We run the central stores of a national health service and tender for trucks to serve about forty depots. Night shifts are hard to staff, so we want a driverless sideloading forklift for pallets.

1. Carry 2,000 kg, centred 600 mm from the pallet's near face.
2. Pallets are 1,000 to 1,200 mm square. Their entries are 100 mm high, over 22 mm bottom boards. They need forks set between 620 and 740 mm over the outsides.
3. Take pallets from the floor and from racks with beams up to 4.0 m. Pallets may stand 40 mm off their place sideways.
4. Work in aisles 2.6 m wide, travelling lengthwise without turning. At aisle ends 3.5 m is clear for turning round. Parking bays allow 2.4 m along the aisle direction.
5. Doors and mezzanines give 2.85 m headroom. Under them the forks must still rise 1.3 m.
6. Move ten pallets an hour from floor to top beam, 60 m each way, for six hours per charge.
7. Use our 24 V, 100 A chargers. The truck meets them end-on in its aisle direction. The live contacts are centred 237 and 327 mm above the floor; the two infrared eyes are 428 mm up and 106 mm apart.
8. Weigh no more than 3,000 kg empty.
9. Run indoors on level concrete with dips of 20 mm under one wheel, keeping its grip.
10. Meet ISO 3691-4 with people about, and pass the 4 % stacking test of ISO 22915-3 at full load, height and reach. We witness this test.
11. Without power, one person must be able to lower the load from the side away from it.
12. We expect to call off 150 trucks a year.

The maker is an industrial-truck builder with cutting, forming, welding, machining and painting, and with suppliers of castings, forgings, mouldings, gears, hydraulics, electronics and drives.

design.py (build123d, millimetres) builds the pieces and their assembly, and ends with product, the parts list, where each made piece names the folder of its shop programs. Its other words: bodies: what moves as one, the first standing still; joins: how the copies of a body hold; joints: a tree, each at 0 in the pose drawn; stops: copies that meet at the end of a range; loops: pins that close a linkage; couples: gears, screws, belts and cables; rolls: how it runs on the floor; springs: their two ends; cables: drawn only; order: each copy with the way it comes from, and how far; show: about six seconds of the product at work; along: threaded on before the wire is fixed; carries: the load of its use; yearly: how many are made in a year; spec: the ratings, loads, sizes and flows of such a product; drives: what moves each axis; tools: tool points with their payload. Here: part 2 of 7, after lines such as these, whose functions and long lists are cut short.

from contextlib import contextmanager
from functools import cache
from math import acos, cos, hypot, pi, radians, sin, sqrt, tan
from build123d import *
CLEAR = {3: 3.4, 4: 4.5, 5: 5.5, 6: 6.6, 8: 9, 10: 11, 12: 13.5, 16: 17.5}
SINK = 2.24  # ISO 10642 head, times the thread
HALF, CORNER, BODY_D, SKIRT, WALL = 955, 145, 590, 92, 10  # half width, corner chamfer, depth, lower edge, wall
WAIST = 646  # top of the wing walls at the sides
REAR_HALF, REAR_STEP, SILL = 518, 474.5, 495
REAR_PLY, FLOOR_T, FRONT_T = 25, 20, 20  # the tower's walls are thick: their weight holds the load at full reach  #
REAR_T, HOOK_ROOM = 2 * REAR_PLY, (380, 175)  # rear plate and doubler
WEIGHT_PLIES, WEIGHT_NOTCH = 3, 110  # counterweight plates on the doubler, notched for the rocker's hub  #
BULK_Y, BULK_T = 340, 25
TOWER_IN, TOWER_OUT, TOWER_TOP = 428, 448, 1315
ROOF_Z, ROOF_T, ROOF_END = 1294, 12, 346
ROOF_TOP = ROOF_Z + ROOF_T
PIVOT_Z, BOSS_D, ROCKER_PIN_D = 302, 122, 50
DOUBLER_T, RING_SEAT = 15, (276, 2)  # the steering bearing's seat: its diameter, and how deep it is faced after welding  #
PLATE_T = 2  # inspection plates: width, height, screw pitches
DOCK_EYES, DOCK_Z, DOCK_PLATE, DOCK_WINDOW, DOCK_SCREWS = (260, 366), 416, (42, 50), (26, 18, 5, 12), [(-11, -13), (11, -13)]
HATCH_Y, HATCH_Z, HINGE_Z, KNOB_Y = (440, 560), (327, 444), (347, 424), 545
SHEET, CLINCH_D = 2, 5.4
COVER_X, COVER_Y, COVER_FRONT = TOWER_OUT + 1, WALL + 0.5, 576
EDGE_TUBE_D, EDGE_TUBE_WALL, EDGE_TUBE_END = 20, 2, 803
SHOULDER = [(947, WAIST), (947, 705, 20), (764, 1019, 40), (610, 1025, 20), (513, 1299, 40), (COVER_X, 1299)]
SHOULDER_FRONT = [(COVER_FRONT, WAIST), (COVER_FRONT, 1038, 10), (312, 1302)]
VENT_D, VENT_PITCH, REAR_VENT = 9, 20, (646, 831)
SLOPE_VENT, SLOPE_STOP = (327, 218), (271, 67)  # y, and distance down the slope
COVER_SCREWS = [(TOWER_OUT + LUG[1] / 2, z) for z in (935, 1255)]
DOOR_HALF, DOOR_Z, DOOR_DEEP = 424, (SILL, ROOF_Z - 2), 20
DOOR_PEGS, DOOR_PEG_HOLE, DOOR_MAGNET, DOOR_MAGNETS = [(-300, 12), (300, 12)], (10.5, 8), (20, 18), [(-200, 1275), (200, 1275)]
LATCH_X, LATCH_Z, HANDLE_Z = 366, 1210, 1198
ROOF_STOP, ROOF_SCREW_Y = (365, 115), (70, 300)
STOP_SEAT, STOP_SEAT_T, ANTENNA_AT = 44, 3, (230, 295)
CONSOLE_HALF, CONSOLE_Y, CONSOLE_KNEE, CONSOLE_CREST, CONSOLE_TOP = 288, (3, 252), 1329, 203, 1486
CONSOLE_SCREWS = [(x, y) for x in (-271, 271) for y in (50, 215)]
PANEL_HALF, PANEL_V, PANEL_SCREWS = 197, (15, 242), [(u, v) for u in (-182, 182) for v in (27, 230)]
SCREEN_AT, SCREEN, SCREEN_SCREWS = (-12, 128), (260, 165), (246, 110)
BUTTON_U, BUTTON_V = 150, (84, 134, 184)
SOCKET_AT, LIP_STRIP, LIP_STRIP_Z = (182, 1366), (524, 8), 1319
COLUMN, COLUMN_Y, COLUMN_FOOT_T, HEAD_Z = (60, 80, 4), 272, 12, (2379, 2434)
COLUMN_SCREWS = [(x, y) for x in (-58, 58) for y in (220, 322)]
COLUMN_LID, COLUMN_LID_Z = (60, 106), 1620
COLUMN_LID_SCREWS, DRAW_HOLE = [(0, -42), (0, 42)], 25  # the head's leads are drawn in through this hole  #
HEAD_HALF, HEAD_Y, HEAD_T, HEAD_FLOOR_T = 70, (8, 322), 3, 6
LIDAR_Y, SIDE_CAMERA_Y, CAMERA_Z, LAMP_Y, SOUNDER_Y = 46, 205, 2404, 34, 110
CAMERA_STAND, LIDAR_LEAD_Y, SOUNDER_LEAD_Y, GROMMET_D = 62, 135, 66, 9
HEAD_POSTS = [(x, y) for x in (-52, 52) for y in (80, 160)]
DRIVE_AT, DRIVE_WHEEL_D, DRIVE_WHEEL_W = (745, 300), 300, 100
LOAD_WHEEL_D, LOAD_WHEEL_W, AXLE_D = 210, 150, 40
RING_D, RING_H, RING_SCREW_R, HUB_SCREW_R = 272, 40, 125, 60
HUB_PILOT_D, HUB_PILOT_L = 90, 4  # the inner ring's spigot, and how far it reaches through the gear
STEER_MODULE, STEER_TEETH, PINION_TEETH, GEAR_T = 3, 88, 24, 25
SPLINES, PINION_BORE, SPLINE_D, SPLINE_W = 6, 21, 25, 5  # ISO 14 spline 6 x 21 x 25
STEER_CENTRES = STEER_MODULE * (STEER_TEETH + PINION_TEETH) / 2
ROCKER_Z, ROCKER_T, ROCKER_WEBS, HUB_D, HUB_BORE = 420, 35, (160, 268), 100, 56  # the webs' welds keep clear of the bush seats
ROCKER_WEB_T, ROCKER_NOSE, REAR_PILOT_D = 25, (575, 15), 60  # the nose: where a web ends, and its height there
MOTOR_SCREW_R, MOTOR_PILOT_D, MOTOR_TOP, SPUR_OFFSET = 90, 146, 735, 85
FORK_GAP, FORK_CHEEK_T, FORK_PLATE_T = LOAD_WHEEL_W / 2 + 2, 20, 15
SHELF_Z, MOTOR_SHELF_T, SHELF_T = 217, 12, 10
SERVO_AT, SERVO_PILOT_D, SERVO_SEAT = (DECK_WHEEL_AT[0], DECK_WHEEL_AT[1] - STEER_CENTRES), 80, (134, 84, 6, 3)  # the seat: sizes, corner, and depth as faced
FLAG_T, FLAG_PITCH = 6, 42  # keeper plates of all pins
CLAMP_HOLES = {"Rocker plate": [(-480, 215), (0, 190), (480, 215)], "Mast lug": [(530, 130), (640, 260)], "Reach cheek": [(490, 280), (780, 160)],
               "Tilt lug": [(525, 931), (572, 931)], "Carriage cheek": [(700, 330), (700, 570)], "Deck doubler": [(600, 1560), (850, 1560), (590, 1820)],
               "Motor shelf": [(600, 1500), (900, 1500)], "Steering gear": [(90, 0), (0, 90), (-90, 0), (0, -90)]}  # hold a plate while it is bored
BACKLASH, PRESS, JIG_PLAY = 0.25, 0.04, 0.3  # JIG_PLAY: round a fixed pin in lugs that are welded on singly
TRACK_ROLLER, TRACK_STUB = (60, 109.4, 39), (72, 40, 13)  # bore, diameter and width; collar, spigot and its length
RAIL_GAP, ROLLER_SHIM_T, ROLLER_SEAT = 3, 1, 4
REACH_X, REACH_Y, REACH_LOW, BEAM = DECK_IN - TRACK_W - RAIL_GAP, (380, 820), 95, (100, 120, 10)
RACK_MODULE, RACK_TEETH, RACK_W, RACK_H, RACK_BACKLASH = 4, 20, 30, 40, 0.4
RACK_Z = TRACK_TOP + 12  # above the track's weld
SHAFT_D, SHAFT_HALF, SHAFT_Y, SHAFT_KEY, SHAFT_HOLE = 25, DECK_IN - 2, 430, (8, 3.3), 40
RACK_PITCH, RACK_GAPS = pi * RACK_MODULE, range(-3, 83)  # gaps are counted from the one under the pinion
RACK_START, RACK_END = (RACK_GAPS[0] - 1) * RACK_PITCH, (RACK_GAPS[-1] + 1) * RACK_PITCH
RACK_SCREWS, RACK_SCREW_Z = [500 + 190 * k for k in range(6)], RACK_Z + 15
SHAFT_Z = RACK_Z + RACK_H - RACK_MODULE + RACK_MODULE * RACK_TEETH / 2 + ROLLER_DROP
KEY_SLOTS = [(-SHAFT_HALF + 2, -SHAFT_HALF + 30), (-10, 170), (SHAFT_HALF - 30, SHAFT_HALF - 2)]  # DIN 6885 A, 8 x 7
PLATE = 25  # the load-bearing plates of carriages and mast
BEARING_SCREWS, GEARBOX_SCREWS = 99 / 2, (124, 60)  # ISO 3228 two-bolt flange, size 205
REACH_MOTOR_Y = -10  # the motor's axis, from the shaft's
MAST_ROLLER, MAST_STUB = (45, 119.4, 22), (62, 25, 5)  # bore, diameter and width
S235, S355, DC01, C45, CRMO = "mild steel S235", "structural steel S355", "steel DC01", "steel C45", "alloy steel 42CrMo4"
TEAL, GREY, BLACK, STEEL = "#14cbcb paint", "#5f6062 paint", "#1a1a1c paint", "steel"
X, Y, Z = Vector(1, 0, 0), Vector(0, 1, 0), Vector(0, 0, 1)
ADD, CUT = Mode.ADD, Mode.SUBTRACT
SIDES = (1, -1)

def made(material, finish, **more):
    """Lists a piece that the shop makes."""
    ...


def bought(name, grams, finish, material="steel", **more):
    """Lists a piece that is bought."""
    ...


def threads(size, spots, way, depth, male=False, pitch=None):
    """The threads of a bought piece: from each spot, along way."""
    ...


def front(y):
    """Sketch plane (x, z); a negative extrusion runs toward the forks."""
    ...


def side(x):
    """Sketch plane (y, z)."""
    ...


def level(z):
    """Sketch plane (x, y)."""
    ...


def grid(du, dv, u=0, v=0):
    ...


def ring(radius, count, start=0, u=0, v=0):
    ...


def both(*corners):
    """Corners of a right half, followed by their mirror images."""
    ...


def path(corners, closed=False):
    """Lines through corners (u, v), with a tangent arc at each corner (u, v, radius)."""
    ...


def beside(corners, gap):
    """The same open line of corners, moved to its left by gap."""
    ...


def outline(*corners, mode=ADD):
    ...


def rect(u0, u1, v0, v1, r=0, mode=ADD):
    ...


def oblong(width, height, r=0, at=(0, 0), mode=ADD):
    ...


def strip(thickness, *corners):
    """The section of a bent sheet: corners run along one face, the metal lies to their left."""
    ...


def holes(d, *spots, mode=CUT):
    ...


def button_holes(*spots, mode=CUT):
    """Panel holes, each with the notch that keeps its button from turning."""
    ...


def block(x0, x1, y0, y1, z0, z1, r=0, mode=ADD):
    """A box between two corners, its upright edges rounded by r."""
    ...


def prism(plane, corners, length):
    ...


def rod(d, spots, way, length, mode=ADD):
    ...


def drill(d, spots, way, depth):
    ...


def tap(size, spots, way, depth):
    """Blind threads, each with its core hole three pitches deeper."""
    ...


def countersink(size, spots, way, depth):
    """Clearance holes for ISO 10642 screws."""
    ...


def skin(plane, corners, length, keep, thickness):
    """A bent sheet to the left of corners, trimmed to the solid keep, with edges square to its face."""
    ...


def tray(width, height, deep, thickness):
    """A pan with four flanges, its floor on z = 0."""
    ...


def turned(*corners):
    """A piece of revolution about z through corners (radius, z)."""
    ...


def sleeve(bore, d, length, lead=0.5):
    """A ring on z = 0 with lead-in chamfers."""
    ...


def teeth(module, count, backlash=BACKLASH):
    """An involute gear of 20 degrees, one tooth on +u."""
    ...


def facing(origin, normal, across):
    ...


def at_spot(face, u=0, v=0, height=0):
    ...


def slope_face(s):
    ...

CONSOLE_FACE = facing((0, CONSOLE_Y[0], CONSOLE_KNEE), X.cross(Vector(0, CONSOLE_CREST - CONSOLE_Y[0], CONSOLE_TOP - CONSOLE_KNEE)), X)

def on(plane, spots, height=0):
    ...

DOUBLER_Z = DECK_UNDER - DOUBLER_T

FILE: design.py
@made(DC01, TEAL)
def make_dock_plate():
    with BuildPart() as piece:
        with BuildSketch():
            oblong(*DOCK_PLATE, 6, (0, 2))
            oblong(*DOCK_WINDOW[:3], (0, DOCK_WINDOW[3]), CUT)
            holes(CLEAR[4], *DOCK_SCREWS)
        extrude(amount=PLATE_T)
    return piece.part


@made(DC01, TEAL)
def make_hatch():
    """Covers a hand hole to the charging leads."""
    with BuildPart() as piece:
        with BuildSketch(side(HALF)):
            rect(*HATCH_Y, *HATCH_Z, 8)
            holes(CLEAR[6], (KNOB_Y, sum(HATCH_Z) / 2))
            holes(CLEAR[4], *[(HATCH_Y[0] + 10, z) for z in HINGE_Z])
        extrude(amount=PLATE_T)
    return piece.part


@bought("cranked hinge 32 x 26", 14, TEAL)
def make_hatch_hinge():
    with BuildPart() as piece:
        block(-16, -1, -13, 13, 0, 4)
        block(-1, 16, -13, 13, PLATE_T, 8)
        rod(7, [(-2, -13, 5)], Y, 26)
        drill(CLEAR[4], [(-10, 0, 0), (10, 0, 0)], Z, 8)
    return piece.part


@bought("thumb screw M6 x 12", 18, "#8a8080 plastic", threads=threads(6, [(0, 0, 0)], -Z, 12, True))
def make_hatch_knob():
    return turned((0, -12), (3, -12), (3, 0), (6, 0), (5, 12), (9, 22), (9, 26, 1), (0, 26))


# ================================================================ Shoulder covers, door and roof

COVER_CHAMFER = HALF - CORNER - COVER_Y * sqrt(2)  # x - y along the cover's corner face
TUBE_LAND = EDGE_TUBE_D / 2 + 6.1  # where a sheet meets the edge tube, from the far face


def under(line, gap, plane, length):
    """All that lies gap or more inside a cover's line."""
    line = beside(line, gap)
    return prism(plane, [(line[0][0], WAIST - 9), *line[1:], (-9, line[-1][1]), (-9, WAIST - 9)], length)


@made(DC01, TEAL)
def make_right_cover_skin():
    with BuildPart() as piece:
        rear = COVER_Y + TUBE_LAND
        plan = [(TOWER_IN, rear), (EDGE_TUBE_END + 0.2, rear), (EDGE_TUBE_END + 0.2, COVER_Y), (COVER_CHAMFER + COVER_Y, COVER_Y), (HALF, HALF - COVER_CHAMFER), (HALF, BODY_D), (TOWER_IN, BODY_D)]
        keep = prism(level(0), plan, ROOF_TOP) & under(SHOULDER_FRONT, 0, side(TOWER_IN), HALF)
        skin(front(BODY_D), SHOULDER, BODY_D, keep, SHEET)
        with BuildSketch(slope_face(1)):
            with Locations((SLOPE_VENT[1], SLOPE_VENT[0])), GridLocations(VENT_PITCH, VENT_PITCH, 5, 11):
                Circle(VENT_D / 2)
            button_holes(SLOPE_STOP[::-1], mode=ADD)
        extrude(amount=-SHEET, mode=CUT)
    return piece.part


@made(DC01, TEAL)
def make_right_cover_back():
    with BuildPart() as piece:
        end = SHOULDER[0][0] - SHEET - 0.1
        by_tube = under(SHOULDER, TUBE_LAND, front(0), -BODY_D)
        tube_end = (EDGE_TUBE_END + 0.2 - SHOULDER[2][0]) / slope_face(1).x_dir.X
        by_skin = under(SHOULDER, SHEET + 0.05, front(0), -BODY_D) & prism(slope_face(1), [(tube_end, 0), (ROOF_Z, 0), (ROOF_Z, BODY_D), (tube_end, BODY_D)], -HALF)
        lap = [(end, end - COVER_CHAMFER, 2 * SHEET), (end, end - COVER_CHAMFER + 20)]  # lies behind the skin, for the weld
        skin(level(WAIST), [(COVER_X, COVER_Y), (COVER_CHAMFER + COVER_Y, COVER_Y, 14), *lap], ROOF_Z - WAIST, by_tube + by_skin, SHEET)
        with BuildSketch(front(COVER_Y)):
            with Locations(REAR_VENT), GridLocations(VENT_PITCH, VENT_PITCH, 6, 5):
                Circle(VENT_D / 2)
            holes(CLEAR[8], *COVER_SCREWS, mode=ADD)
        extrude(amount=-SHEET, mode=CUT)
    return piece.part


@made(DC01, TEAL)
def make_right_cover_front():
    with BuildPart() as piece:
        skin(side(COVER_X), SHOULDER_FRONT, HALF - COVER_X, under(SHOULDER, SHEET + 0.1, front(0), -BODY_D), SHEET)
    return piece.part


@made(DC01, TEAL)
def make_left_cover_skin():
    return mirror(make_right_cover_skin(), Plane.YZ)


@made(DC01, TEAL)
def make_left_cover_back():
    return mirror(make_right_cover_back(), Plane.YZ)


@made(DC01, TEAL)
def make_left_cover_front():
    return mirror(make_right_cover_front(), Plane.YZ)


def edge_tube_line():
    (x0, z0, _), (x1, z1, _) = SHOULDER[1:3]
    return beside([(EDGE_TUBE_END, z0 + (z1 - z0) * (x0 - EDGE_TUBE_END) / (x0 - x1)), *SHOULDER[2:]], EDGE_TUBE_D / 2)


@made(S235, TEAL)
def make_cover_edge():
    """A bent tube gives the cover its round rear edge."""
    with BuildPart() as piece:
        line = front(0) * path(edge_tube_line())
        with BuildSketch(Plane(line @ 0, z_dir=line % 0)):
            Circle(EDGE_TUBE_D / 2)
            Circle(EDGE_TUBE_D / 2 - EDGE_TUBE_WALL, mode=CUT)
        sweep(path=line)
    return piece.part


DOOR_MID = sum(DOOR_Z) / 2
LATCH_SCREWS, HANDLE_SCREWS = [(0, -38), (0, 38)], [(-52, 0), (52, 0)]


@made(DC01, TEAL)
def make_door():
    """Lies face down: y is down on the truck."""
    with BuildPart() as piece:
        tray(2 * DOOR_HALF, DOOR_Z[1] - DOOR_Z[0], DOOR_DEEP, SHEET)
        with BuildSketch():
            oblong(90, 70, 6, (0, DOOR_MID - HANDLE_Z))
            holes(CLEAR[4], *[(u, v + DOOR_MID - HANDLE_Z) for u, v in HANDLE_SCREWS], mode=ADD)
            for s in SIDES:
                oblong(20, 56, 4, (s * LATCH_X, DOOR_MID - LATCH_Z))
                holes(CLEAR[4], *[(s * LATCH_X, v + DOOR_MID - LATCH_Z) for _, v in LATCH_SCREWS], mode=ADD)
        extrude(amount=SHEET, mode=CUT)
        drill(CLEAR[6], [(x, DOOR_MID - DOOR_Z[0], y) for x, y in DOOR_PEGS], -Y, SHEET)  # for two screws, whose heads stand in the sill
    return piece.part


@bought("deep pot magnet 20 x 18, 80 N", 42, "zinc steel")
def make_door_magnet():
    """Keeps the unlatched door upright."""
    return turned((0, 0), (DOOR_MAGNET[0] / 2, 0), (DOOR_MAGNET[0] / 2, DOOR_MAGNET[1], 0.5), (0, DOOR_MAGNET[1]))


@bought("recessed pull handle 120 x 95 with M4 inserts", 90, "#6a6b6e plastic", "ABS", threads=threads(4, on(level(0), HANDLE_SCREWS), Z, 5))
def make_door_handle():
    with BuildPart() as piece:
        with BuildSketch():
            outline((-60, -42, 6), (0, -48, 400), (60, -42, 6), (60, 42, 6), (0, 48, 400), (-60, 42, 6))
        extrude(amount=6)
        block(-44, 44, -34, 34, -26, 0, 6)
        add(prism(side(-41), [(-31, 6), (-31, -10), (0, -23), (31, -23), (31, -2), (4, -2), (4, 1), (31, 1), (31, 6)], 82), mode=CUT)
        drill(4, on(level(0), HANDLE_SCREWS), Z, 5)
    return piece.part


CAM_SEAT = (0, 18, -DOOR_DEEP - 6.2)


@bought("swing-handle cabinet latch", 140, TEAL, "zinc", threads=threads(4, on(level(0), LATCH_SCREWS), Z, 5) + threads(6, [CAM_SEAT], Z, 10))
def make_door_latch():
    with BuildPart() as piece:
        block(-17, 17, -47, 47, 0, 6, 8)
        block(-11, 11, -22, 41, 6, 8, 4)
        rod(20, [(0, -33, 6)], Z, 3)
        block(-9.5, 9.5, -27, 27, -14, 0, 4)
        rod(14, [CAM_SEAT], Z, 13)
        drill(6, [CAM_SEAT], Z, 10)
        drill(4, on(level(0), LATCH_SCREWS), Z, 5)
    return piece.part


@bought("cam for a cabinet latch, 55 long", 35, "zinc steel")
def make_latch_cam():
    with BuildPart() as piece:
        with BuildSketch(level(CAM_SEAT[2])):
            rect(-10, 10, 8, 73, 6)
            holes(CLEAR[6], CAM_SEAT[:2])
        extrude(amount=-4)
    return piece.part


@made(S235, TEAL)
def make_roof():
    with BuildPart() as piece:
        with BuildSketch(level(ROOF_Z)):
            rect(-TOWER_IN + 1.5, TOWER_IN - 1.5, 0, ROOF_END)
            for spot in both(ROOF_STOP):
                oblong(STOP_SEAT + 0.4, STOP_SEAT + 0.4, 8, spot, CUT)
            holes(CLEAR[16], ANTENNA_AT)
            holes(CLEAR[8], *CONSOLE_SCREWS)
            holes(10, *COLUMN_SCREWS)
            holes(46, (0, COLUMN_Y))
            oblong(160, 80, 20, (0, 130), CUT)
        extrude(amount=ROOF_T)
        countersink(8, [(s * (TOWER_IN - 15), y, ROOF_TOP) for s in SIDES for y in ROOF_SCREW_Y], -Z, ROOF_T)
    return piece.part


@made(S235, TEAL)
def make_stop_seat():
    """Welded flush into the roof, which is too thick for a stop button."""
    with BuildPart() as piece:
        with BuildSketch():
            oblong(STOP_SEAT, STOP_SEAT, 8)
            button_holes((0, 0))
        extrude(amount=STOP_SEAT_T)
    return piece.part


ANTENNA_STUD = 26


@bought("Wi-Fi antenna 2.4 and 5 GHz on an M16 stud", 110, "black plastic", "ABS", threads=threads(16, [(0, 0, 0)], -Z, ANTENNA_STUD, True))
def make_antenna():
    return turned((0, -ANTENNA_STUD), (8, -ANTENNA_STUD), (8, 0), (18, 0), (18, 14, 3), (11, 24), (9, 120, 8), (0, 120))


@made(S235, TEAL)
def make_door_catch():
    with BuildPart() as piece:
        block(-TOWER_IN + 12, TOWER_IN - 12, DOOR_DEEP + 0.2, DOOR_DEEP + 6.2, ROOF_Z - 30, ROOF_Z)
    return piece.part


# ================================================================ Console

CONSOLE_LINE = [(CONSOLE_Y[1], ROOF_TOP), (CONSOLE_Y[1], CONSOLE_TOP, 5), (CONSOLE_CREST, CONSOLE_TOP, 5), (CONSOLE_Y[0], CONSOLE_KNEE, 5), (CONSOLE_Y[0], ROOF_TOP)]


@made(DC01, TEAL)
def make_console():
    with BuildPart() as piece:
        with BuildSketch(side(-CONSOLE_HALF)):
            strip(SHEET, *CONSOLE_LINE)
        extrude(amount=2 * CONSOLE_HALF)
        half, y = COLUMN[0] / 2 + 2, COLUMN_Y - COLUMN[1] / 2 - 2
        block(-half, half, y, CONSOLE_Y[1], ROOF_TOP, CONSOLE_TOP, mode=CUT)
        block(-78, 78, y, CONSOLE_Y[1], ROOF_TOP, ROOF_TOP + COLUMN_FOOT_T + 2, mode=CUT)
        with BuildSketch(CONSOLE_FACE):
            oblong(338, 180, 8, (0, SCREEN_AT[1]))
            holes(CLINCH_D, *PANEL_SCREWS, mode=ADD)
        extrude(amount=-SHEET, mode=CUT)
    return piece.part


@made(DC01, TEAL)
def make_console_strip():
    """Stiffens the console's lip."""
    with BuildPart() as piece:
        with BuildSketch(front(CONSOLE_Y[0])):
            oblong(*LIP_STRIP, 2, (0, LIP_STRIP_Z))
        extrude(amount=SHEET)
    return piece.part


def console_side(socket):
    with BuildPart() as piece:
        with BuildSketch(side(0)):
            outline(*beside(CONSOLE_LINE, SHEET))
            if socket:
                holes(30, SOCKET_AT)
                holes(CLEAR[4], *grid(56, 56, *SOCKET_AT)[::3])
        extrude(amount=SHEET)
    return piece.part


@made(DC01, TEAL)
def make_right_console_side():
    return console_side(socket=True)


@made(DC01, TEAL)
def make_left_console_side():
    return console_side(socket=False)


@made(DC01, TEAL)
def make_console_panel():
    with BuildPart() as piece:
        with BuildSketch():
            rect(-PANEL_HALF, PANEL_HALF, *PANEL_V, 6)
            oblong(230, 145, 3, SCREEN_AT, CUT)
            holes(CLEAR[4], *PANEL_SCREWS, *grid(*SCREEN_SCREWS, *SCREEN_AT))
            button_holes(*[(BUTTON_U, v) for v in BUTTON_V])
        extrude(amount=SHEET)
    return piece.part


TOUCH = "10 inch touch panel 24 V 12 W, Ethernet"


@bought(TOUCH, 1000, "#c9c6c8 plastic", "ABS", threads=threads(4, on(level(0), grid(*SCREEN_SCREWS)), Z, 6))
def make_touch_panel():
    with BuildPart() as piece:
        block(-SCREEN[0] / 2, SCREEN[0] / 2, -SCREEN[1] / 2, SCREEN[1] / 2, 0, 8, 6)
        block(-114, 114, -71.5, 71.5, -28, 0, 3)
        block(-108, 108, -58, 60, 7, 8, mode=CUT)
        drill(4, on(level(0), grid(*SCREEN_SCREWS)), Z, 6)
    return piece.part


@bought(TOUCH, 100, "#27375c plastic", "glass")
def make_touch_glass():
    with BuildPart() as piece:
        block(-106.5, 106.5, -56.5, 58.5, 7, 7.8)
    return piece.part


PANEL_THREAD = threads(22, [(0, 0, 0)], -Z, 14, True, 1)
STOP = "emergency stop button 22 mm, two break contacts 24 V 3 A"


def barrel(*head):
    """A 22 mm panel device with its contact block; the panel's face is z = 0."""
    with BuildPart() as piece:
        add(turned((0, -50), (10, -50), (10, -14), (11, -14), (11, 0), *head))
        block(-1.5, 1.5, 10, 12.7, -1.8, 0)  # stands in the hole's notch
    return piece.part


@bought(STOP, 60, "#f2e41c plastic", "PA6", threads=PANEL_THREAD)
def make_stop_collar():
    return barrel((30, 0), (30, 2), (15, 2), (15, 13), (0, 13))


@bought(STOP, 15, "#ee1c22 plastic", "PA6")
def make_stop_button():
    return turned((0, 13), (14, 13), (14, 22), (20, 25), (20, 33, 4), (0, 34))


@bought("push button 22 mm, one make contact 24 V 3 A", 45, "#8c8d90 plastic", "PA6", threads=PANEL_THREAD)
def make_start_button():
    return barrel((15, 0), (15, 12, 2), (12, 12), (12, 14, 1), (0, 14))


@bought("selector switch 22 mm, automatic or manual, 24 V 3 A", 50, "#4c4d50 plastic", "PA6", threads=PANEL_THREAD)
def make_mode_switch():
    with BuildPart() as piece:
        add(barrel((15, 0), (15, 12, 2), (0, 12)))
        block(-4, 4, -14, 14, 12, 26, 2)
    return piece.part


@bought("key switch 22 mm, 24 V 3 A, two contacts", 60, "#a5a6a8 plastic", "zinc", threads=PANEL_THREAD)
def make_key_switch():
    with BuildPart() as piece:
        add(barrel((14, 0), (14, 8, 2), (0, 8)))
        block(-4, 4, -1, 1, 8, 20)
        rod(26, [(0, -2, 30)], Y, 4)
    return piece.part


@bought("panel nut M22 x 1", 5, "black plastic", "PA6", threads=threads(22, [(0, 0, 0)], Z, 6, pitch=1))
def make_panel_nut():
    with BuildPart() as piece:
        with BuildSketch():
            RegularPolygon(14.5, 8)
            holes(22, (0, 0))
        extrude(amount=6)
    return piece.part


@bought("pendant socket, 8 poles, on an 82 x 80 flange", 120, "#6c6d70 plastic", "aluminium", threads=threads(4, on(level(0), grid(56, 56)[::3]), Z, 5))
def make_pendant_socket():
    with BuildPart() as piece:
        block(-41, 41, -40, 40, 0, 6, 6)
        rod(28, [(0, 0, 0)], -Z, 22)
        drill(18, [(0, 0, 6)], -Z, 16)
        drill(4, on(level(0), grid(56, 56)[::3]), Z, 5)
    return piece.part


# ================================================================ Sensor column and head

COLUMN_Z = (ROOF_TOP + COLUMN_FOOT_T, HEAD_Z[0] - HEAD_FLOOR_T)
CAMERA_SCREWS, LIDAR_SCREWS, HANGER_SCREWS = [(-14, 0), (14, 0)], grid(48, 36), [(-22, 0), (22, 0)]


@made(S235, GREY)
def make_column():
    with BuildPart() as piece:
        with BuildSketch():
            oblong(COLUMN[0], COLUMN[1], 2 * COLUMN[2])
            oblong(COLUMN[0] - 2 * COLUMN[2], COLUMN[1] - 2 * COLUMN[2], COLUMN[2], mode=CUT)
        extrude(amount=COLUMN_Z[1] - COLUMN_Z[0])
        drill(9, [(COLUMN[0] / 2, 0, z - COLUMN_Z[0]) for z in (1505, 1557)], -X, COLUMN[2])
        lid = at_spot(side(COLUMN[0] / 2), 0, COLUMN_LID_Z - COLUMN_Z[0])
        drill(DRAW_HOLE, [lid.origin], -X, COLUMN[2])
        drill(3, on(lid, COLUMN_LID_SCREWS), -X, COLUMN[2])
    return piece.part


@made(DC01, GREY)
def make_column_lid():
    with BuildPart() as piece:
        with BuildSketch():
            oblong(*COLUMN_LID, 3)
        extrude(amount=PLATE_T)
        countersink(3, on(level(PLATE_T), COLUMN_LID_SCREWS), -Z, PLATE_T)
    return piece.part


@made(S235, GREY)
def make_column_foot():
    with BuildPart() as piece:
        with BuildSketch(level(ROOF_TOP)):
            rect(-75, 75, 203, 340, 8)
            holes(CLEAR[10], *COLUMN_SCREWS)
            holes(46, (0, COLUMN_Y))
        extrude(amount=COLUMN_FOOT_T)
    return piece.part


HEAD_LINE = [(-HEAD_HALF, HEAD_Y[1]), (-HEAD_HALF, HEAD_Y[0], 24), (HEAD_HALF, HEAD_Y[0], 24), (HEAD_HALF, HEAD_Y[1])]


@made(S235, GREY)
def make_head_floor():
    with BuildPart() as piece:
        with BuildSketch(level(COLUMN_Z[1])):
            outline(*HEAD_LINE)
            holes(46, (0, COLUMN_Y))
            holes(GROMMET_D, (0, LAMP_Y), (0, SOUNDER_LEAD_Y))
            holes(5, *[(u, y) for u, _ in HANGER_SCREWS for y in (LAMP_Y, SOUNDER_Y)])
            holes(4, *HEAD_POSTS)
        extrude(amount=HEAD_FLOOR_T)
    return piece.part


@made(S235, GREY)
def make_head_gusset():
    with BuildPart() as piece:
        y, z = COLUMN_Y - COLUMN[1] / 2, COLUMN_Z[1]
        with BuildSketch(side(0)):
            outline((y, z), (y - 80, z), (y - 80, z - 28), (y, z - 96))
        extrude(amount=4)
    return piece.part

def camera_faces():
    return [facing((0, HEAD_Y[0], CAMERA_Z), -Y, X), *(facing((s * HEAD_HALF, SIDE_CAMERA_Y, CAMERA_Z), X * s, Y * s) for s in SIDES)]


@made(S235, GREY)
def make_head_wall():
    with BuildPart() as piece:
        with BuildSketch(level(HEAD_Z[0])):
            strip(HEAD_T, *HEAD_LINE)
        extrude(amount=POST_L)
        for face in camera_faces():
            drill(CLEAR[5], on(face, CAMERA_SCREWS), -face.z_dir, HEAD_T)
            drill(GROMMET_D, on(face, [(0, 0)]), -face.z_dir, HEAD_T)
    return piece.part


@made(S235, GREY)
def make_head_lid():
    with BuildPart() as piece:
        with BuildSketch(level(HEAD_Z[1] - HEAD_T)):
            outline(*HEAD_LINE)
            holes(CLEAR[4], *HEAD_POSTS, *[(u, v + LIDAR_Y) for u, v in LIDAR_SCREWS])
            holes(GROMMET_D, (0, LIDAR_LEAD_Y))
        extrude(amount=HEAD_T)
    return piece.part


@made(S235, GREY)
def make_head_back():
    with BuildPart() as piece:
        block(HEAD_T - HEAD_HALF, HEAD_HALF - HEAD_T, HEAD_Y[1] - HEAD_T, HEAD_Y[1], HEAD_Z[0], HEAD_Z[1] - HEAD_T)
    return piece.part


POST_L = HEAD_Z[1] - HEAD_T - HEAD_Z[0]


@bought("spacer M4 x 52, male and female", 14, "zinc steel", threads=threads(4, [(0, 0, 0)], -Z, 6, True) + threads(4, [(0, 0, POST_L)], -Z, 12))
def make_head_post():
    with BuildPart() as piece:
        with BuildSketch():
            RegularPolygon(4, 6)
        extrude(amount=POST_L)
        rod(4, [(0, 0, 0)], -Z, 6)
        drill(4, [(0, 0, POST_L)], -Z, 12)
    return piece.part


NAV_LIDAR = "360 degree navigation lidar 24 V 7 W, Ethernet"


@bought(NAV_LIDAR, 240, "#cfd0d2 paint", "aluminium", threads=threads(4, on(level(0), LIDAR_SCREWS), Z, 10))
def make_navigation_lidar():
    with BuildPart() as piece:
        rod(10, on(level(0), LIDAR_SCREWS), Z, 6)
        block(-32.5, 32.5, -32.5, 32.5, 6, 32, 6)
        add(turned((0, 32), (27, 32), (21, 44), (0, 44)))
        rod(12, [(0, 32, 18)], Y, 22)
        drill(4, on(level(0), LIDAR_SCREWS), Z, 10)
    return piece.part


@bought(NAV_LIDAR, 25, "#2b9be0 plastic", "glass")
def make_navigation_dome():
    return turned((0, 44), (20, 44), (20, 66, 19), (0, 66))


@bought("depth camera 24 V 5 W, Ethernet, on a tilting foot", 380, "#7b7c7f paint", "aluminium")
def make_depth_camera():
    """Stands on z = 0 and looks along z."""
    with BuildPart() as piece:
        block(-26, 26, -20, 20, 0, 3, 3)
        for s in SIDES:
            block(s * 23, s * 26, -17, 17, 3, 66)
        add(prism(side(-32), [(-26, CAMERA_STAND, 4), (28, CAMERA_STAND, 10), (28, 116, 12), (-26, 116, 4)], 64))
        drill(14, [(s * 16, 0, 116) for s in SIDES], -Z, 2)
        drill(CLEAR[5], on(level(0), CAMERA_SCREWS), Z, 3)
        drill(9, [(0, 0, 0)], Z, 3)
    return piece.part


def hanger(half, y, drop):
    """A U bracket under z = 0."""
    block(-half - 3, half + 3, -16, 16, -3, 0)
    for x in (-half - 3, half):
        add(prism(side(x), [(16, -3), (-16, -3), (y - 18, -drop - 10, 8), (y + 14, -drop - 18, 8)], 3))
    drill(CLEAR[5], on(level(0), HANGER_SCREWS), -Z, 3)
    drill(9, [(0, 0, 0)], -Z, 3)


@bought("blue spot warning lamp 24 V 10 W on a bracket", 450, "#2a2b2e paint", "aluminium")
def make_warning_lamp():
    with BuildPart() as piece:
        hanger(38, -62, 52)
        add(Pos(0, -62, -52) * Rot(135, 0, 0) * turned((0, -22), (26, -22), (39, -6), (39, 22), (33, 22), (33, 18), (22, 18), (22, 34, 14), (0, 34)))
    return piece.part


@bought("sounder and flashing light 24 V 4 W on a bracket", 350, "#6c6d70 paint", "ABS")
def make_sounder():
    with BuildPart() as piece:
        hanger(36, -40, 48)
        add(prism(side(-36), [(-22, -16), (-22, -52), (-62, -92), (-92, -62), (-66, -26)], 72))
    return piece.part


# ================================================================ Standard parts

CAP_HEAD = {3: 5.5, 4: 7, 5: 8.5, 6: 10, 8: 13, 10: 16, 12: 18, 16: 24}
BUTTON_HEAD = {4: 7.6, 5: 9.5, 6: 10.5, 8: 14}
SCREW_STANDARD = {"Cap": "ISO4762", "Button": "ISO7380", "Flat": "ISO10642", "Set": "ISO4026"}


@cache
def screw(kind, d, length):
    r = d / 2
    head = {"Cap": lambda: [(r, 0), (CAP_HEAD[d] / 2, 0), (CAP_HEAD[d] / 2, 0.9 * d), (CAP_HEAD[d] / 2 - 0.1 * d, d), (0, d)],
            "Button": lambda: [(r, 0), (BUTTON_HEAD[d] / 2, 0), (BUTTON_HEAD[d] / 2, 0.1 * d), (0.7 * d, 0.4 * d), (0.38 * d, 0.55 * d), (0, 0.55 * d)],
            "Flat": lambda: [(r, r - SINK * r), (SINK * r, 0), (0, 0)], "Set": lambda: [(r, 0), (0, 0)]}[kind]()
    with BuildPart() as piece:
        add(turned((0, -length), (r - 0.5, -length), (r, 0.5 - length), *head))
        with BuildSketch(level(head[-1][1])):
            RegularPolygon({"Cap": 0.45, "Set": 0.28}.get(kind, 0.34) * d, 6)
        extrude(amount=-0.35 * d, mode=CUT)
    return piece.part


def nut(d, flats, height):
    with BuildPart() as piece:
        with BuildSketch():
            RegularPolygon(flats / 2, 6, major_radius=False)
            holes(d, (0, 0))
        extrude(amount=height)
    return piece.part


@bought("ISO4032 M16", 34, "zinc steel")
def make_nut():
    return nut(16, 24, 14.8)


@bought("ISO4035 M16", 20, "zinc steel")
def make_thin_nut():
    return nut(16, 24, 8)


@bought("ISO4032 M6", 2.5, "zinc steel")
def make_peg_nut():
    return nut(6, 10, 5.2)


@bought("ISO4032 M4", 1, "zinc steel")
def make_hinge_nut():
    return nut(4, 7, 3.2)


@bought("ISO4032 M5", 1.2, "zinc steel")
def make_sheet_nut():
    return nut(5, 8, 4.7)


@bought("CLINCH M4", 0.6, "zinc steel")
def make_clinch_nut():
    return turned((2, -0.9), (CLINCH_D / 2, -0.9), (CLINCH_D / 2, 0), (3.95, 0), (3.95, 2), (2, 2))


@bought("washer ISO 7092, 8.4 x 15 x 1.6", 2, "zinc steel")
def make_block_washer():
    return sleeve(8.4, 15, 1.6, 0.2)


@bought("cable grommet 7 x 9 x 3", 0.1, "black rubber", "rubber EPDM")
def make_grommet():
    return sleeve(7, GROMMET_D, HEAD_T, 0.2)


@bought("washer DIN 440 R 9 x 28 x 3", 13, "zinc steel")
def make_end_washer():
    return sleeve(9, 28, 3, 0.3)


@made(S235, "zinc steel")
def make_pin_flag():
    """Screwed to a pin's end and to its seat: the pin can neither turn nor come out."""
    with BuildPart() as piece:
        with BuildSketch():
            SlotCenterPoint((FLAG_PITCH / 2, 0), (FLAG_PITCH, 0), 24)
            holes(CLEAR[8], (0, 0), (FLAG_PITCH, 0))
        extrude(amount=FLAG_T)
    return piece.part


def pin(d, length, ends=(0,), play=0.05):
    """A pin from z = 0 up, with M8 threads in the ends named."""
    with BuildPart() as piece:
        r = (d - play) / 2
        add(turned((0, 0), (r - 1, 0), (r, 1), (r, length - 1), (r - 1, length), (0, length)))
        for end in ends:
            tap(8, [(0, 0, end * length)], -Z if end else Z, 18)
    return piece.part


def coil(wire, outer, coils, free, fitted):
    """A compression spring at its fitted length."""
    return sleeve(outer - 2 * wire, outer, fitted, 0.2)


def race(bore, d, width, inner, wide=0):
    mid, bead, (low, high) = (bore + d) / 4, (d - bore) / 12, (0.3 * width, 0.7 * width)
    if inner:
        return turned((bore / 2, -wide), (mid - bead, -wide), (mid - bead, low), (mid + bead, low), (mid + bead, high), (mid - bead, high), (mid - bead, width + wide), (bore / 2, width + wide))
    return turned((d / 2 - 0.6, 0), (d / 2, 0.6), (d / 2, width - 0.6), (d / 2 - 0.6, width), (mid, width), (mid, high + 0.04), (mid + bead + 0.04, high + 0.04), (mid + bead + 0.04, low - 0.04), (mid, low - 0.04), (mid, 0))


def flanged_bush(bore, d, length, flange, thick):
    return turned((bore / 2, -thick), (flange / 2, -thick), (flange / 2, 0), (d / 2, 0), (d / 2, length - 1), (d / 2 - 1, length), (bore / 2, length))


# ================================================================ Steering, shared by all four wheels (z = 0 is the ring's top)

SLEWING = "sealed four-point steering bearing 272 x 40, with centring spigots of 146 and 90"
RING_SCREWS, HUB_SCREWS = ring(RING_SCREW_R, 8), ring(HUB_SCREW_R, 4, 45)


@bought(SLEWING, 6500, "blackened steel", threads=threads(10, on(level(0), RING_SCREWS), -Z, 25))
def make_slewing_outer():
    """Its spigot stands in the same bore as the traction motor's."""
    with BuildPart() as piece:
        spigot = (MOTOR_PILOT_D - PRESS) / 2
        add(turned((RING_D / 2, 0), (spigot, 0), (spigot, 6), (70, 6), (70, -4), (101, -4), (101, -11.96), (108.04, -11.96), (108.04, -28.04), (101, -28.04), (101, 5 - RING_H), (RING_D / 2, 5 - RING_H)))
        drill(10, on(level(0), RING_SCREWS), -Z, 25)
    return piece.part


@bought(SLEWING, 6500, STEEL)
def make_slewing_inner():
    """Its spigot centres the steering gear and, under that, the gearbox or the wheel fork."""
    with BuildPart() as piece:
        spigot, end = (HUB_PILOT_D - PRESS) / 2, -RING_H - GEAR_T - HUB_PILOT_L
        add(turned((35, -5), (100, -5), (100, -12), (108, -12), (108, -28), (100, -28), (100, -RING_H), (spigot, -RING_H), (spigot, end + 1), (spigot - 1, end), (35, end)))
        drill(CLEAR[12], on(level(0), HUB_SCREWS), -Z, RING_H)
    return piece.part


@made(C45, "blackened steel")
def make_steering_gear():
    with BuildPart() as piece:
        with BuildSketch():
            teeth(STEER_MODULE, STEER_TEETH)
            holes(HUB_PILOT_D, (0, 0))
        extrude(amount=GEAR_T)
        drill(CLEAR[12], on(level(0), HUB_SCREWS), Z, GEAR_T)
        drill(CLEAR[6], on(level(0), CLAMP_HOLES["Steering gear"]), Z, GEAR_T)
    return piece.part


def splines(d, width):
    """The corners of the spline's ribs, which start inside its minor diameter."""
    rib = [(PINION_BORE / 2 - 2, -width / 2), (d / 2, -width / 2), (d / 2, width / 2), (PINION_BORE / 2 - 2, width / 2)]
    return [tuple(Vector(p).rotate(Axis.Z, 360 * k / SPLINES))[:2] for k in range(SPLINES) for p in rib]


@made(C45, "blackened steel")
def make_steering_pinion():
    with BuildPart() as piece:
        with BuildSketch():
            teeth(STEER_MODULE, PINION_TEETH)
            holes(PINION_BORE, (0, 0))
            outline(*splines(SPLINE_D, SPLINE_W + 0.05), mode=CUT)  # side room for scatter
        extrude(amount=GEAR_T)
    return piece.part


DECK_SERVO = "right-angle servo gearmotor 24 V 750 W, 50:1 planetary gearbox with splined shaft, absolute safety encoder"
REAR_SERVO = "in-line servo gearmotor 24 V 750 W, 50:1 planetary gearbox with splined shaft, absolute safety encoder"
SERVO_TIP = threads(8, [(0, 0, GEAR_T - 0.5)], -Z, 20)
DECK_FLANGE, REAR_FLANGE = -13, -RING_H - ROCKER_T  # below the pinion's seat
REAR_SERVO_END = REAR_FLANGE - 257


def servo_output():
    with BuildPart() as piece:
        add(turned((0, -60), (15, -60), (15, -50), (25, -50), (25, -35), (15, -35), (15, -5), (16, -5), (16, 0), (PINION_BORE / 2 - 0.01, 0), (PINION_BORE / 2 - 0.01, GEAR_T - 0.5), (0, GEAR_T - 0.5)))
        add(prism(level(0), splines(SPLINE_D - 0.5, SPLINE_W - 0.02), GEAR_T - 0.5))
        drill(8, [(0, 0, GEAR_T - 0.5)], -Z, 20)
    return piece.part


def servo_room():
    add(turned((0, -61), (15.03, -61), (15.03, -50.05), (26, -50.05), (26, -34.95), (15.03, -34.95), (15.03, 0), (0, 0)), mode=CUT)


@bought(DECK_SERVO, 7000, "#2c2d30 paint", "aluminium")
def make_deck_servo():
    with BuildPart() as piece:
        rod(SERVO_PILOT_D - PRESS, [(0, 0, DECK_FLANGE)], Z, 7)
        block(-65, 65, -40, 40, DECK_FLANGE - 10, DECK_FLANGE, 6)
        block(-40, 40, -40, 40, -112, DECK_FLANGE - 10, 8)
        rod(76, [(0, -40, -70)], -Y, 70)
        add(prism(front(-110), [(-40, -110, 10), (40, -110, 10), (40, -30, 10), (-40, -30, 10)], 135))
        rod(62, [(0, -245, -70)], -Y, 32)
        block(-14, 14, -240, -200, -30, -14, 3)
        drill(CLEAR[8], on(level(DECK_FLANGE), grid(108, 56)), -Z, 10)
        servo_room()
    return piece.part


@bought(DECK_SERVO, 500, STEEL, threads=SERVO_TIP)
def make_deck_servo_shaft():
    return servo_output()


@bought(REAR_SERVO, 6000, "#2c2d30 paint", "aluminium")
def make_rear_servo():
    with BuildPart() as piece:
        rod(REAR_PILOT_D - PRESS, [(0, 0, REAR_FLANGE)], Z, -REAR_FLANGE - 6)
        block(-40, 40, -62, 62, REAR_FLANGE - 10, REAR_FLANGE, 6)
        rod(78, [(0, 0, REAR_FLANGE - 10)], -Z, 85)
        block(-40, 40, -40, 40, REAR_SERVO_END + 32, REAR_FLANGE - 95, 10)
        rod(62, [(0, 0, REAR_SERVO_END)], Z, 32)
        drill(CLEAR[8], on(level(REAR_FLANGE), grid(56, 104)), -Z, 10)
        servo_room()
    return piece.part


@bought(REAR_SERVO, 500, STEEL, threads=SERVO_TIP)
def make_rear_servo_shaft():
    return servo_output()


# ---- Deck wheels (on the steering axis, z = 0 the floor, the axle along y)

DECK_RING_Z = DOUBLER_Z + RING_SEAT[1]
DECK_PINION_Z = SHELF_Z + SERVO_SEAT[3] - DECK_FLANGE
FORK_PLATE_Z = DECK_RING_Z - RING_H - GEAR_T - FORK_PLATE_T
WHEEL_BEARING = (AXLE_D, 90, 23)


@made(S355, GREY)
def make_wheel_fork_plate():
    with BuildPart() as piece:
        with BuildSketch(level(FORK_PLATE_Z)):
            oblong(140, 2 * (FORK_GAP + FORK_CHEEK_T + 8), 24)
            holes(12, *HUB_SCREWS)
            holes(HUB_PILOT_D + 0.2, (0, 0))
        extrude(amount=FORK_PLATE_T)
    return piece.part


@made(S355, GREY)
def make_wheel_fork_cheek():
    with BuildPart() as piece:
        z = LOAD_WHEEL_D / 2
        with BuildSketch(front(FORK_GAP)):
            outline(*both((42, z - 42, 36), (50, FORK_PLATE_Z)))
            holes(AXLE_D + JIG_PLAY, (0, z))
            holes(8, (0, z + FLAG_PITCH))
        extrude(amount=-FORK_CHEEK_T)
    return piece.part


@made(C45, STEEL)
def make_wheel_axle():
    return pin(AXLE_D, 2 * (FORK_GAP + FORK_CHEEK_T), play=0.02)


LOAD_WHEEL = "polyurethane load wheel 210 x 150, 2600 kg, or 3000 kg up to 0.3 m/s, with seats for two 6308"


@bought(LOAD_WHEEL, 17000, "#45464a paint", "cast iron")
def make_load_wheel():
    half, seat, bore = LOAD_WHEEL_W / 2, LOAD_WHEEL_W / 2 - WHEEL_BEARING[2], (WHEEL_BEARING[1] - PRESS / 2) / 2
    return turned((bore, -half), (85, -half), (85, half), (bore, half), (bore, seat), (39, seat), (39, -seat), (bore, -seat))


@bought(LOAD_WHEEL, 2100, "#d98a1e plastic", "TPU")
def make_load_tyre():
    half = LOAD_WHEEL_W / 2
    return turned((85, -half), (LOAD_WHEEL_D / 2, -half, 12), (LOAD_WHEEL_D / 2, half, 12), (85, half))


@bought("ball bearing 6308-2RS, 40 x 90 x 23", 380, STEEL)
def make_wheel_bearing_outer():
    return race(*WHEEL_BEARING, inner=False)


@bought("ball bearing 6308-2RS, 40 x 90 x 23", 250, STEEL)
def make_wheel_bearing_inner():
    return race(*WHEEL_BEARING, inner=True)


@bought("shim ring DIN 988, 40 x 50, about 2 thick, chosen to suit", 11, STEEL)
def make_wheel_shim():
    return sleeve(AXLE_D + 0.1, 50, FORK_GAP - LOAD_WHEEL_W / 2 - 0.05, 0.2)


# ---- Drive units (on the steering axis, z = 0 the floor, the axle along y)

DRIVE_GEARBOX = "wheel drive gearbox 30:1, spur and bevel stage in oil, tapered roller hub with lip seal"
TRACTION = "AC traction motor 24 V 1.5 kW, 3000 rpm"
NECK_Z, MOTOR_Z, AXLE_Z = ROCKER_Z - RING_H - GEAR_T, ROCKER_Z + ROCKER_T, DRIVE_WHEEL_D / 2
SPUR_RATIO, BEVEL_RATIO = 67 / 18, 8
WHEEL_STUDS, BRAKE_SCREWS, ENCODER_SCREWS = ring(46, 5, 90), ring(58, 3, 90), [(-34, 0), (34, 0)]
AXLE = facing((0, 0, AXLE_Z), Y, X)
BRAKE_TOP = MOTOR_TOP + 45


@bought(DRIVE_GEARBOX, 22000, "#3b3c40 paint", "cast iron", threads=threads(12, on(level(NECK_Z), HUB_SCREWS), -Z, 20))
def make_drive_case():
    with BuildPart() as piece:
        rod(164, [(0, 0, 305)], Z, NECK_Z - 305)
        rod(150, [(0, SPUR_OFFSET, 305)], Z, NECK_Z - 8 - 305)  # passes 8 under the steering pinion
        drill(HUB_PILOT_D, [(0, 0, NECK_Z)], -Z, HUB_PILOT_L + 1)
        add(prism(front(136), both((84, AXLE_Z - 84, 80), (84, 230, 60), (52, 310)), 80))
        drill(140, [(0, SPUR_OFFSET, 312.95)], Z, 18.1)
        drill(40, [(0, 0, 312.95)], Z, 18.1)
        drill(32.06, [(0, 0, 331)], Z, 40)
        drill(24.06, [(0, SPUR_OFFSET, 215)], Z, 100)
        add(AXLE * turned((0, 50), (30.03, 50), (30.03, 66.95), (77, 66.95), (77, 100), (20.03, 100), (20.03, 128.05), (0, 128.05)), mode=CUT)
        drill(12, on(level(NECK_Z), HUB_SCREWS), -Z, 20)
    return piece.part


@bought(DRIVE_GEARBOX, 300, STEEL)
def make_drive_input():
    with BuildPart() as piece:
        add(turned((0, 313), (17.8, 313), (17.8, 331), (16, 331), (16, NECK_Z), (0, NECK_Z)))
        add(prism(level(335), ring(10.05, 6), 30), mode=CUT)
    return piece.part


@bought(DRIVE_GEARBOX, 2200, STEEL)
def make_drive_bevel_shaft():
    return turned((0, 203), (8, 203), (10, 224), (12, 226), (12, 313), (66.8, 313), (66.8, 331), (0, 331))


@bought(DRIVE_GEARBOX, 5000, STEEL, threads=threads(12, on(AXLE, WHEEL_STUDS, 10), Y, 20))
def make_drive_hub():
    with BuildPart() as piece:
        add(AXLE * turned((0, -8), (25, -8), (25, 10), (62, 10), (62, 30), (30, 30), (30, 67), (74, 67), (74, 74.6), (52, 76.4), (50, 73), (20, 73), (20, 128), (0, 128)))
        drill(12, on(AXLE, WHEEL_STUDS, 10), Y, 20)
    return piece.part


DRIVE_WHEEL = "polyurethane drive wheel 300 x 100, 1800 kg"


@bought(DRIVE_WHEEL, 11000, "#45464a paint", "cast iron")
def make_drive_wheel():
    with BuildPart() as piece:
        half = DRIVE_WHEEL_W / 2
        add(turned((25.03, -10), (105, -10, 8), (108, -half), (122, -half), (122, half), (108, half), (105, 10, 8), (25.03, 10)))
        drill(CLEAR[12], on(level(-10), WHEEL_STUDS), Z, 20)
    return piece.part


@bought(DRIVE_WHEEL, 2800, "#d98a1e plastic", "TPU")
def make_drive_tyre():
    half = DRIVE_WHEEL_W / 2
    return turned((122, -half), (AXLE_Z, -half, 8), (AXLE_Z, half, 8), (122, half))


@bought(TRACTION, 17000, "#9a9da2 paint", "aluminium", threads=threads(6, on(level(MOTOR_TOP), BRAKE_SCREWS), -Z, 14))
def make_traction_stator():
    with BuildPart() as piece:
        z0, z1, pilot = MOTOR_Z, MOTOR_TOP, (MOTOR_PILOT_D - PRESS) / 2
        add(turned((12.53, z0 - 6), (pilot, z0 - 6), (pilot, z0), (100, z0), (100, z0 + 12), (80, z0 + 12), (80, z1, 6), (12.53, z1), (12.53, z1 - 25), (45.5, z1 - 25), (45.5, z0 + 25), (12.53, z0 + 25)))
        block(-35, 35, 70, 112, z1 - 90, z1 - 15, 6)  # terminal box
        drill(CLEAR[8], on(level(z0), ring(MOTOR_SCREW_R, 4, 45)), Z, 12)
        drill(6, on(level(z1), BRAKE_SCREWS), -Z, 14)
    return piece.part


@bought(TRACTION, 8000, STEEL)
def make_traction_rotor():
    with BuildPart() as piece:
        z0, z1 = MOTOR_Z + 25.05, MOTOR_TOP - 25.05
        add(turned((0, NECK_Z + 1), (12.5, NECK_Z + 1), (12.5, z0), (18, z0), (18, z0 + 20), (45, z0 + 20), (45, z1 - 20), (18, z1 - 20), (18, z1), (12.5, z1), (12.5, BRAKE_TOP - 5), (5, BRAKE_TOP - 5), (5, BRAKE_TOP + 20), (0, BRAKE_TOP + 20)))
        add(prism(level(337), ring(10, 6), NECK_Z + 1 - 337))
    return piece.part


@bought("spring-applied motor brake 23 Nm, released by 24 V 30 W", 3000, "zinc steel", threads=threads(4, on(level(BRAKE_TOP), ENCODER_SCREWS), -Z, 10))
def make_traction_brake():
    with BuildPart() as piece:
        add(turned((12.6, MOTOR_TOP), (68, MOTOR_TOP), (68, MOTOR_TOP + 8), (50, MOTOR_TOP + 8), (50, MOTOR_TOP + 16), (68, MOTOR_TOP + 16), (68, BRAKE_TOP, 3), (12.6, BRAKE_TOP)))
        rod(12, on(level(MOTOR_TOP), BRAKE_SCREWS), Z, 20)
        drill(CLEAR[6], on(level(MOTOR_TOP), BRAKE_SCREWS), Z, 45)
        drill(4, on(level(BRAKE_TOP), ENCODER_SCREWS), -Z, 10)
    return piece.part


@bought("hollow-shaft safety encoder 24 V, 1024 lines", 250, "#2c2d30 paint", "aluminium")
def make_traction_encoder():
    with BuildPart() as piece:
        block(-40, 40, -12, 12, BRAKE_TOP, BRAKE_TOP + 3, 5)
        rod(56, [(0, 0, BRAKE_TOP)], Z, 32)
        drill(10.1, [(0, 0, BRAKE_TOP)], Z, 22)
        drill(CLEAR[4], on(level(BRAKE_TOP), ENCODER_SCREWS), Z, 3)
    return piece.part


# ---- Rocker

def rear_pinion_at(s):
    return (s * (DRIVE_AT[0] - STEER_CENTRES / sqrt(2)), DRIVE_AT[1] - STEER_CENTRES / sqrt(2))


def rear_servo_face(s):
    """The pinion's seat, looking down; x points at the gear."""
    return facing((*rear_pinion_at(s), MOTOR_Z + REAR_FLANGE), -Z, (s, 1, 0))


@made(S355, GREY)
def make_rocker_plate():
    """Beyond the webs it carries each drive wheel by itself."""
    with BuildPart() as piece:
        x, y = DRIVE_AT
        with BuildSketch(level(ROCKER_Z)):
            clear = REAR_T + WEIGHT_PLIES * REAR_PLY + 8  # of the counterweight
            outline(*both((470, clear, 40), (530, 58, 40), (570, 58, 60), (x + 20, 100, 60), (x + 150, 210, 90), (x + 150, y + 150, 110), (x - 150, y + 150, 80), (x - 150, 328, 40)))
            holes(CLEAR[6], *CLAMP_HOLES["Rocker plate"])
            for s in SIDES:
                holes(MOTOR_PILOT_D, (s * x, y))
                holes(REAR_PILOT_D, rear_pinion_at(s))
                holes(CLEAR[10], *ring(RING_SCREW_R, 8, 22.5, s * x, y))
        extrude(amount=ROCKER_T)
        for s in SIDES:
            tap(8, on(level(MOTOR_Z), ring(MOTOR_SCREW_R, 4, 45, s * x, y)) + on(rear_servo_face(s), grid(56, 104), REAR_FLANGE), -Z, 24)
    return piece.part


@made(S355, GREY)
def make_rocker_web():
    with BuildPart() as piece:
        with BuildSketch(front(0)):
            end, nose = ROCKER_NOSE
            outline(*both((120, PIVOT_Z - 85, 80), (end, ROCKER_Z - nose, 8), (end, ROCKER_Z)))
            holes(HUB_D + 0.3, (0, PIVOT_Z))
        extrude(amount=ROCKER_WEB_T / 2, both=True)
    return piece.part


ROCKER_BUSH_L, ROCKER_FLANGE_T, ROCKER_SHIM_T = 40, 5, 2
HUB_Y = (REAR_T + ROCKER_FLANGE_T + ROCKER_SHIM_T + 0.2, BULK_Y - ROCKER_FLANGE_T - 0.2)


@made(S355, GREY)
def make_rocker_hub():
    length, r, seat = HUB_Y[1] - HUB_Y[0], HUB_D / 2, ROCKER_BUSH_L + 2
    return turned((31, 0), (r - 1, 0), (r, 1), (r, length - 1), (r - 1, length), (31, length), (30, length - 1), (30, length - seat), (HUB_BORE / 2, length - seat), (HUB_BORE / 2, seat), (30, seat), (30, 1))


@made(S355, GREY)
def make_rocker_stop():
    """Meets the tower floor at 2 degrees."""
    with BuildPart() as piece:
        block(390, 430, 150, 230, MOTOR_Z, SILL - FLOOR_T - 15)
    return piece.part


@bought("flanged bronze bush 50 x 60 x 40 with graphite plugs", 440, "bronze", "phosphor bronze")
def make_rocker_bush():
    return flanged_bush(ROCKER_PIN_D + 0.03, 60 + PRESS, ROCKER_BUSH_L, 80, ROCKER_FLANGE_T)


@bought("shim ring DIN 988, 50 x 62, its thickness chosen to suit", 16, STEEL)
def make_rocker_shim():
    return sleeve(ROCKER_PIN_D + 0.2, 62, ROCKER_SHIM_T, 0.2)


@made(C45, "blackened steel")
def make_rocker_pin():
    return pin(ROCKER_PIN_D, BULK_Y + BULK_T)


# ================================================================ Reach

@made(C45, STEEL)
def make_rack():
    """Lies along y. Its wide holes let it be set to the pinion, 1.5 up or down."""
    with BuildPart() as piece:
        slope, top = tan(radians(20)), RACK_H
        half = RACK_PITCH / 4
        with BuildSketch(side(-RACK_W / 2)):
            gaps = [(k * RACK_PITCH + way * (half + up * slope), top - RACK_MODULE + up) for k in RACK_GAPS
                    for way, up in ((-1, RACK_MODULE), (-1, -1.25 * RACK_MODULE), (1, -1.25 * RACK_MODULE), (1, RACK_MODULE))]
            outline((RACK_END, 0), (RACK_START, 0), (RACK_START, top), *gaps, (RACK_END, top))
        extrude(amount=RACK_W)
        drill(11, [(-RACK_W / 2, y - SHAFT_Y, RACK_SCREW_Z - RACK_Z) for y in RACK_SCREWS], X, RACK_W)
    return piece.part


PINION_LEAD, SPACER_TUBE, SPACER_X = 1, (33.7, 4), (REACH_X - PLATE - 2, SHAFT_HALF - RACK_W)


@made(C45, "blackened steel")
def make_reach_pinion():
    with BuildPart() as piece:
        with BuildSketch():
            teeth(RACK_MODULE, RACK_TEETH, RACK_BACKLASH)
            holes(SHAFT_D - PRESS, (0, 0))
        extrude(amount=RACK_W)
        chamfer([e for e in piece.edges().filter_by(GeomType.CIRCLE) if e.is_closed], PINION_LEAD)
        block(0, SHAFT_D / 2 + SHAFT_KEY[1], -SHAFT_KEY[0] / 2, SHAFT_KEY[0] / 2, 0, RACK_W, mode=CUT)  # DIN 6885 keyway
    return piece.part


def tube(d, wall, length):
    with BuildPart() as piece:
        rod(d, [(0, 0, 0)], Z, length)
        drill(d - 2 * wall, [(0, 0, 0)], Z, length)
    return piece.part


@made(S235, "zinc steel")
def make_pinion_spacer():
    """A pinion is drawn on against it, and so holds the shaft between its two bearings."""
    return tube(*SPACER_TUBE, SPACER_X[1] - SPACER_X[0])


@made(CRMO, STEEL)
def make_reach_shaft():
    with BuildPart() as piece:
        rod(SHAFT_D, [(-SHAFT_HALF, 0, 0)], X, 2 * SHAFT_HALF)
        with BuildSketch(level(SHAFT_D / 2 - 4)):
            for x0, x1 in KEY_SLOTS:
                with Locations(((x0 + x1) / 2, 0)):
                    SlotOverall(x1 - x0, 8)
        extrude(amount=4, mode=CUT)
        for s in SIDES:
            tap(8, [(s * SHAFT_HALF, 0, 0)], -X * s, 18)  # for the bolt that draws a pinion on
    return piece.part


def key(length):
    with BuildPart() as piece:
        with BuildSketch():
            SlotOverall(length, 8)
        extrude(amount=7)
    return piece.part


@bought("parallel key DIN 6885 A 8 x 7 x 28", 12, STEEL)
def make_pinion_key():
    return key(28)


@bought("parallel key DIN 6885 A 8 x 7 x 80", 34, STEEL)
def make_gearbox_key():
    return key(80)


REACH_SERVO = "servo gearmotor 24 V 1 kW with holding brake and absolute safety encoder, 100:1 hollow-shaft gearbox"
BEAM_TOP = REACH_LOW + BEAM[1]


@bought(REACH_SERVO, 15000, "#2c2d30 paint", "aluminium")
def make_reach_gearmotor():
    """About the shaft's axis, x."""
    with BuildPart() as piece:
        foot = BEAM_TOP - SHAFT_Z
        block(-75, 75, -42, 42, foot, foot + 12, 6)
        block(-48, 48, -47, 47, foot + 12, 70, 8)
        rod(72, [(0, REACH_MOTOR_Y, 70)], Z, 50)
        block(-40, 40, REACH_MOTOR_Y - 40, REACH_MOTOR_Y + 40, 120, 300, 12)
        rod(72, [(0, REACH_MOTOR_Y, 300)], Z, 45)
        drill(45.06, [(-50, 0, 0)], X, 100)
        drill(82, [(-15.05, 0, 0)], X, 30.1)
        drill(CLEAR[8], on(level(foot), grid(*GEARBOX_SCREWS)), Z, 12)
    return piece.part


KEY_SCREW_AT = (60, 0, SHAFT_D / 2 + 3)


@bought(REACH_SERVO, 1800, STEEL, threads=threads(6, [KEY_SCREW_AT], Z, 7))
def make_reach_sleeve():
    with BuildPart() as piece:
        rod(45, [(-50, 0, 0)], X, 120)
        rod(80, [(-15, 0, 0)], X, 30)
        drill(SHAFT_D + 0.02, [(-50, 0, 0)], X, 120)
        block(-50, 70, -4.01, 4.01, 0, SHAFT_D / 2 + SHAFT_KEY[1], mode=CUT)
        drill(6, [KEY_SCREW_AT], Z, 10)
    return piece.part


FLANGE_BEARING = "two-bolt flange ball bearing ISO 3228, bore 25, bolts 99 apart, locked by a set screw"


@bought(FLANGE_BEARING, 450, "#2f5a44 paint", "cast iron")
def make_flange_bearing():
    with BuildPart() as piece:
        with BuildSketch():
            outline((-62, -12, 10), (0, -38, 45), (62, -12, 10), (62, 12, 10), (0, 38, 45), (-62, 12, 10))
            holes(CLEAR[10], (-BEARING_SCREWS, 0), (BEARING_SCREWS, 0))
        extrude(amount=13)
        rod(62, [(0, 0, 0)], Z, 26)
        add(turned((0, 0), (18, 0), (18, 7.95), (22.04, 7.95), (22.04, 18.05), (18, 18.05), (18, 26), (0, 26)), mode=CUT)
    return piece.part


COLLAR_SCREW_AT = (SHAFT_D / 2, 0, 32)


@bought(FLANGE_BEARING, 150, STEEL, threads=threads(6, [COLLAR_SCREW_AT], X, 5))
def make_flange_bearing_ring():
    with BuildPart() as piece:
        add(turned((SHAFT_D / 2 + 0.01, 2), (17.5, 2), (17.5, 8), (22, 8), (22, 18), (17.5, 18), (17.5, 38), (SHAFT_D / 2 + 0.01, 38)))
        drill(6, [Vector(COLLAR_SCREW_AT) - X], X, 7)
    return piece.part


def stub(roller_size, collar, spigot, length):
    """Its spigot is plug-welded from behind, and the plug dressed flush; z = 0 is the face that carries it."""
    r, low, shoulder, end = (roller_size[0] + PRESS) / 2, spigot / 2 - 0.05, ROLLER_SEAT - ROLLER_SHIM_T, roller_size[2] + 2
    return turned((0, -length), (low - 1, -length), (low, 1 - length), (low, 0), (collar / 2, 0), (collar / 2, shoulder), (r, shoulder), (r, end - 1), (r - 1, end), (0, end))


def combined_roller(bore, d, width):
    start, end, hub, face = ROLLER_SEAT, ROLLER_SEAT + width - 0.3, bore / 2 + 7.5, bore / 2 + 9.5
    return turned((bore / 2, start + 1), (bore / 2 + 1, start), (hub, start), (hub, start + 0.5), (d / 2, start + 0.5, 1), (d / 2, end, 3), (face, end), (face, end - 1.2), (bore / 2, end - 1.2))


@made(S355, GREY)
def make_roller_stub():
    """Its short spigot leaves room for a plug 10 deep; a fillet weld of 3 runs round its collar, outside the shim's seat."""
    return stub(MAST_ROLLER, *MAST_STUB)


@made(S355, GREY)
def make_reach_stub():
    return stub(TRACK_ROLLER, *TRACK_STUB)


@bought("shim ring DIN 988, 45 x 55, its thickness chosen to suit", 6, STEEL)
def make_roller_shim():
    """Sets a roller's side play, whatever the welding has left."""
    return sleeve(MAST_ROLLER[0] + 0.2, 55, ROLLER_SHIM_T, 0.1)


@bought("shim ring DIN 988, 60 x 75, its thickness chosen to suit", 12, STEEL)
def make_reach_shim():
    return sleeve(TRACK_ROLLER[0] + 0.2, 75, ROLLER_SHIM_T, 0.1)
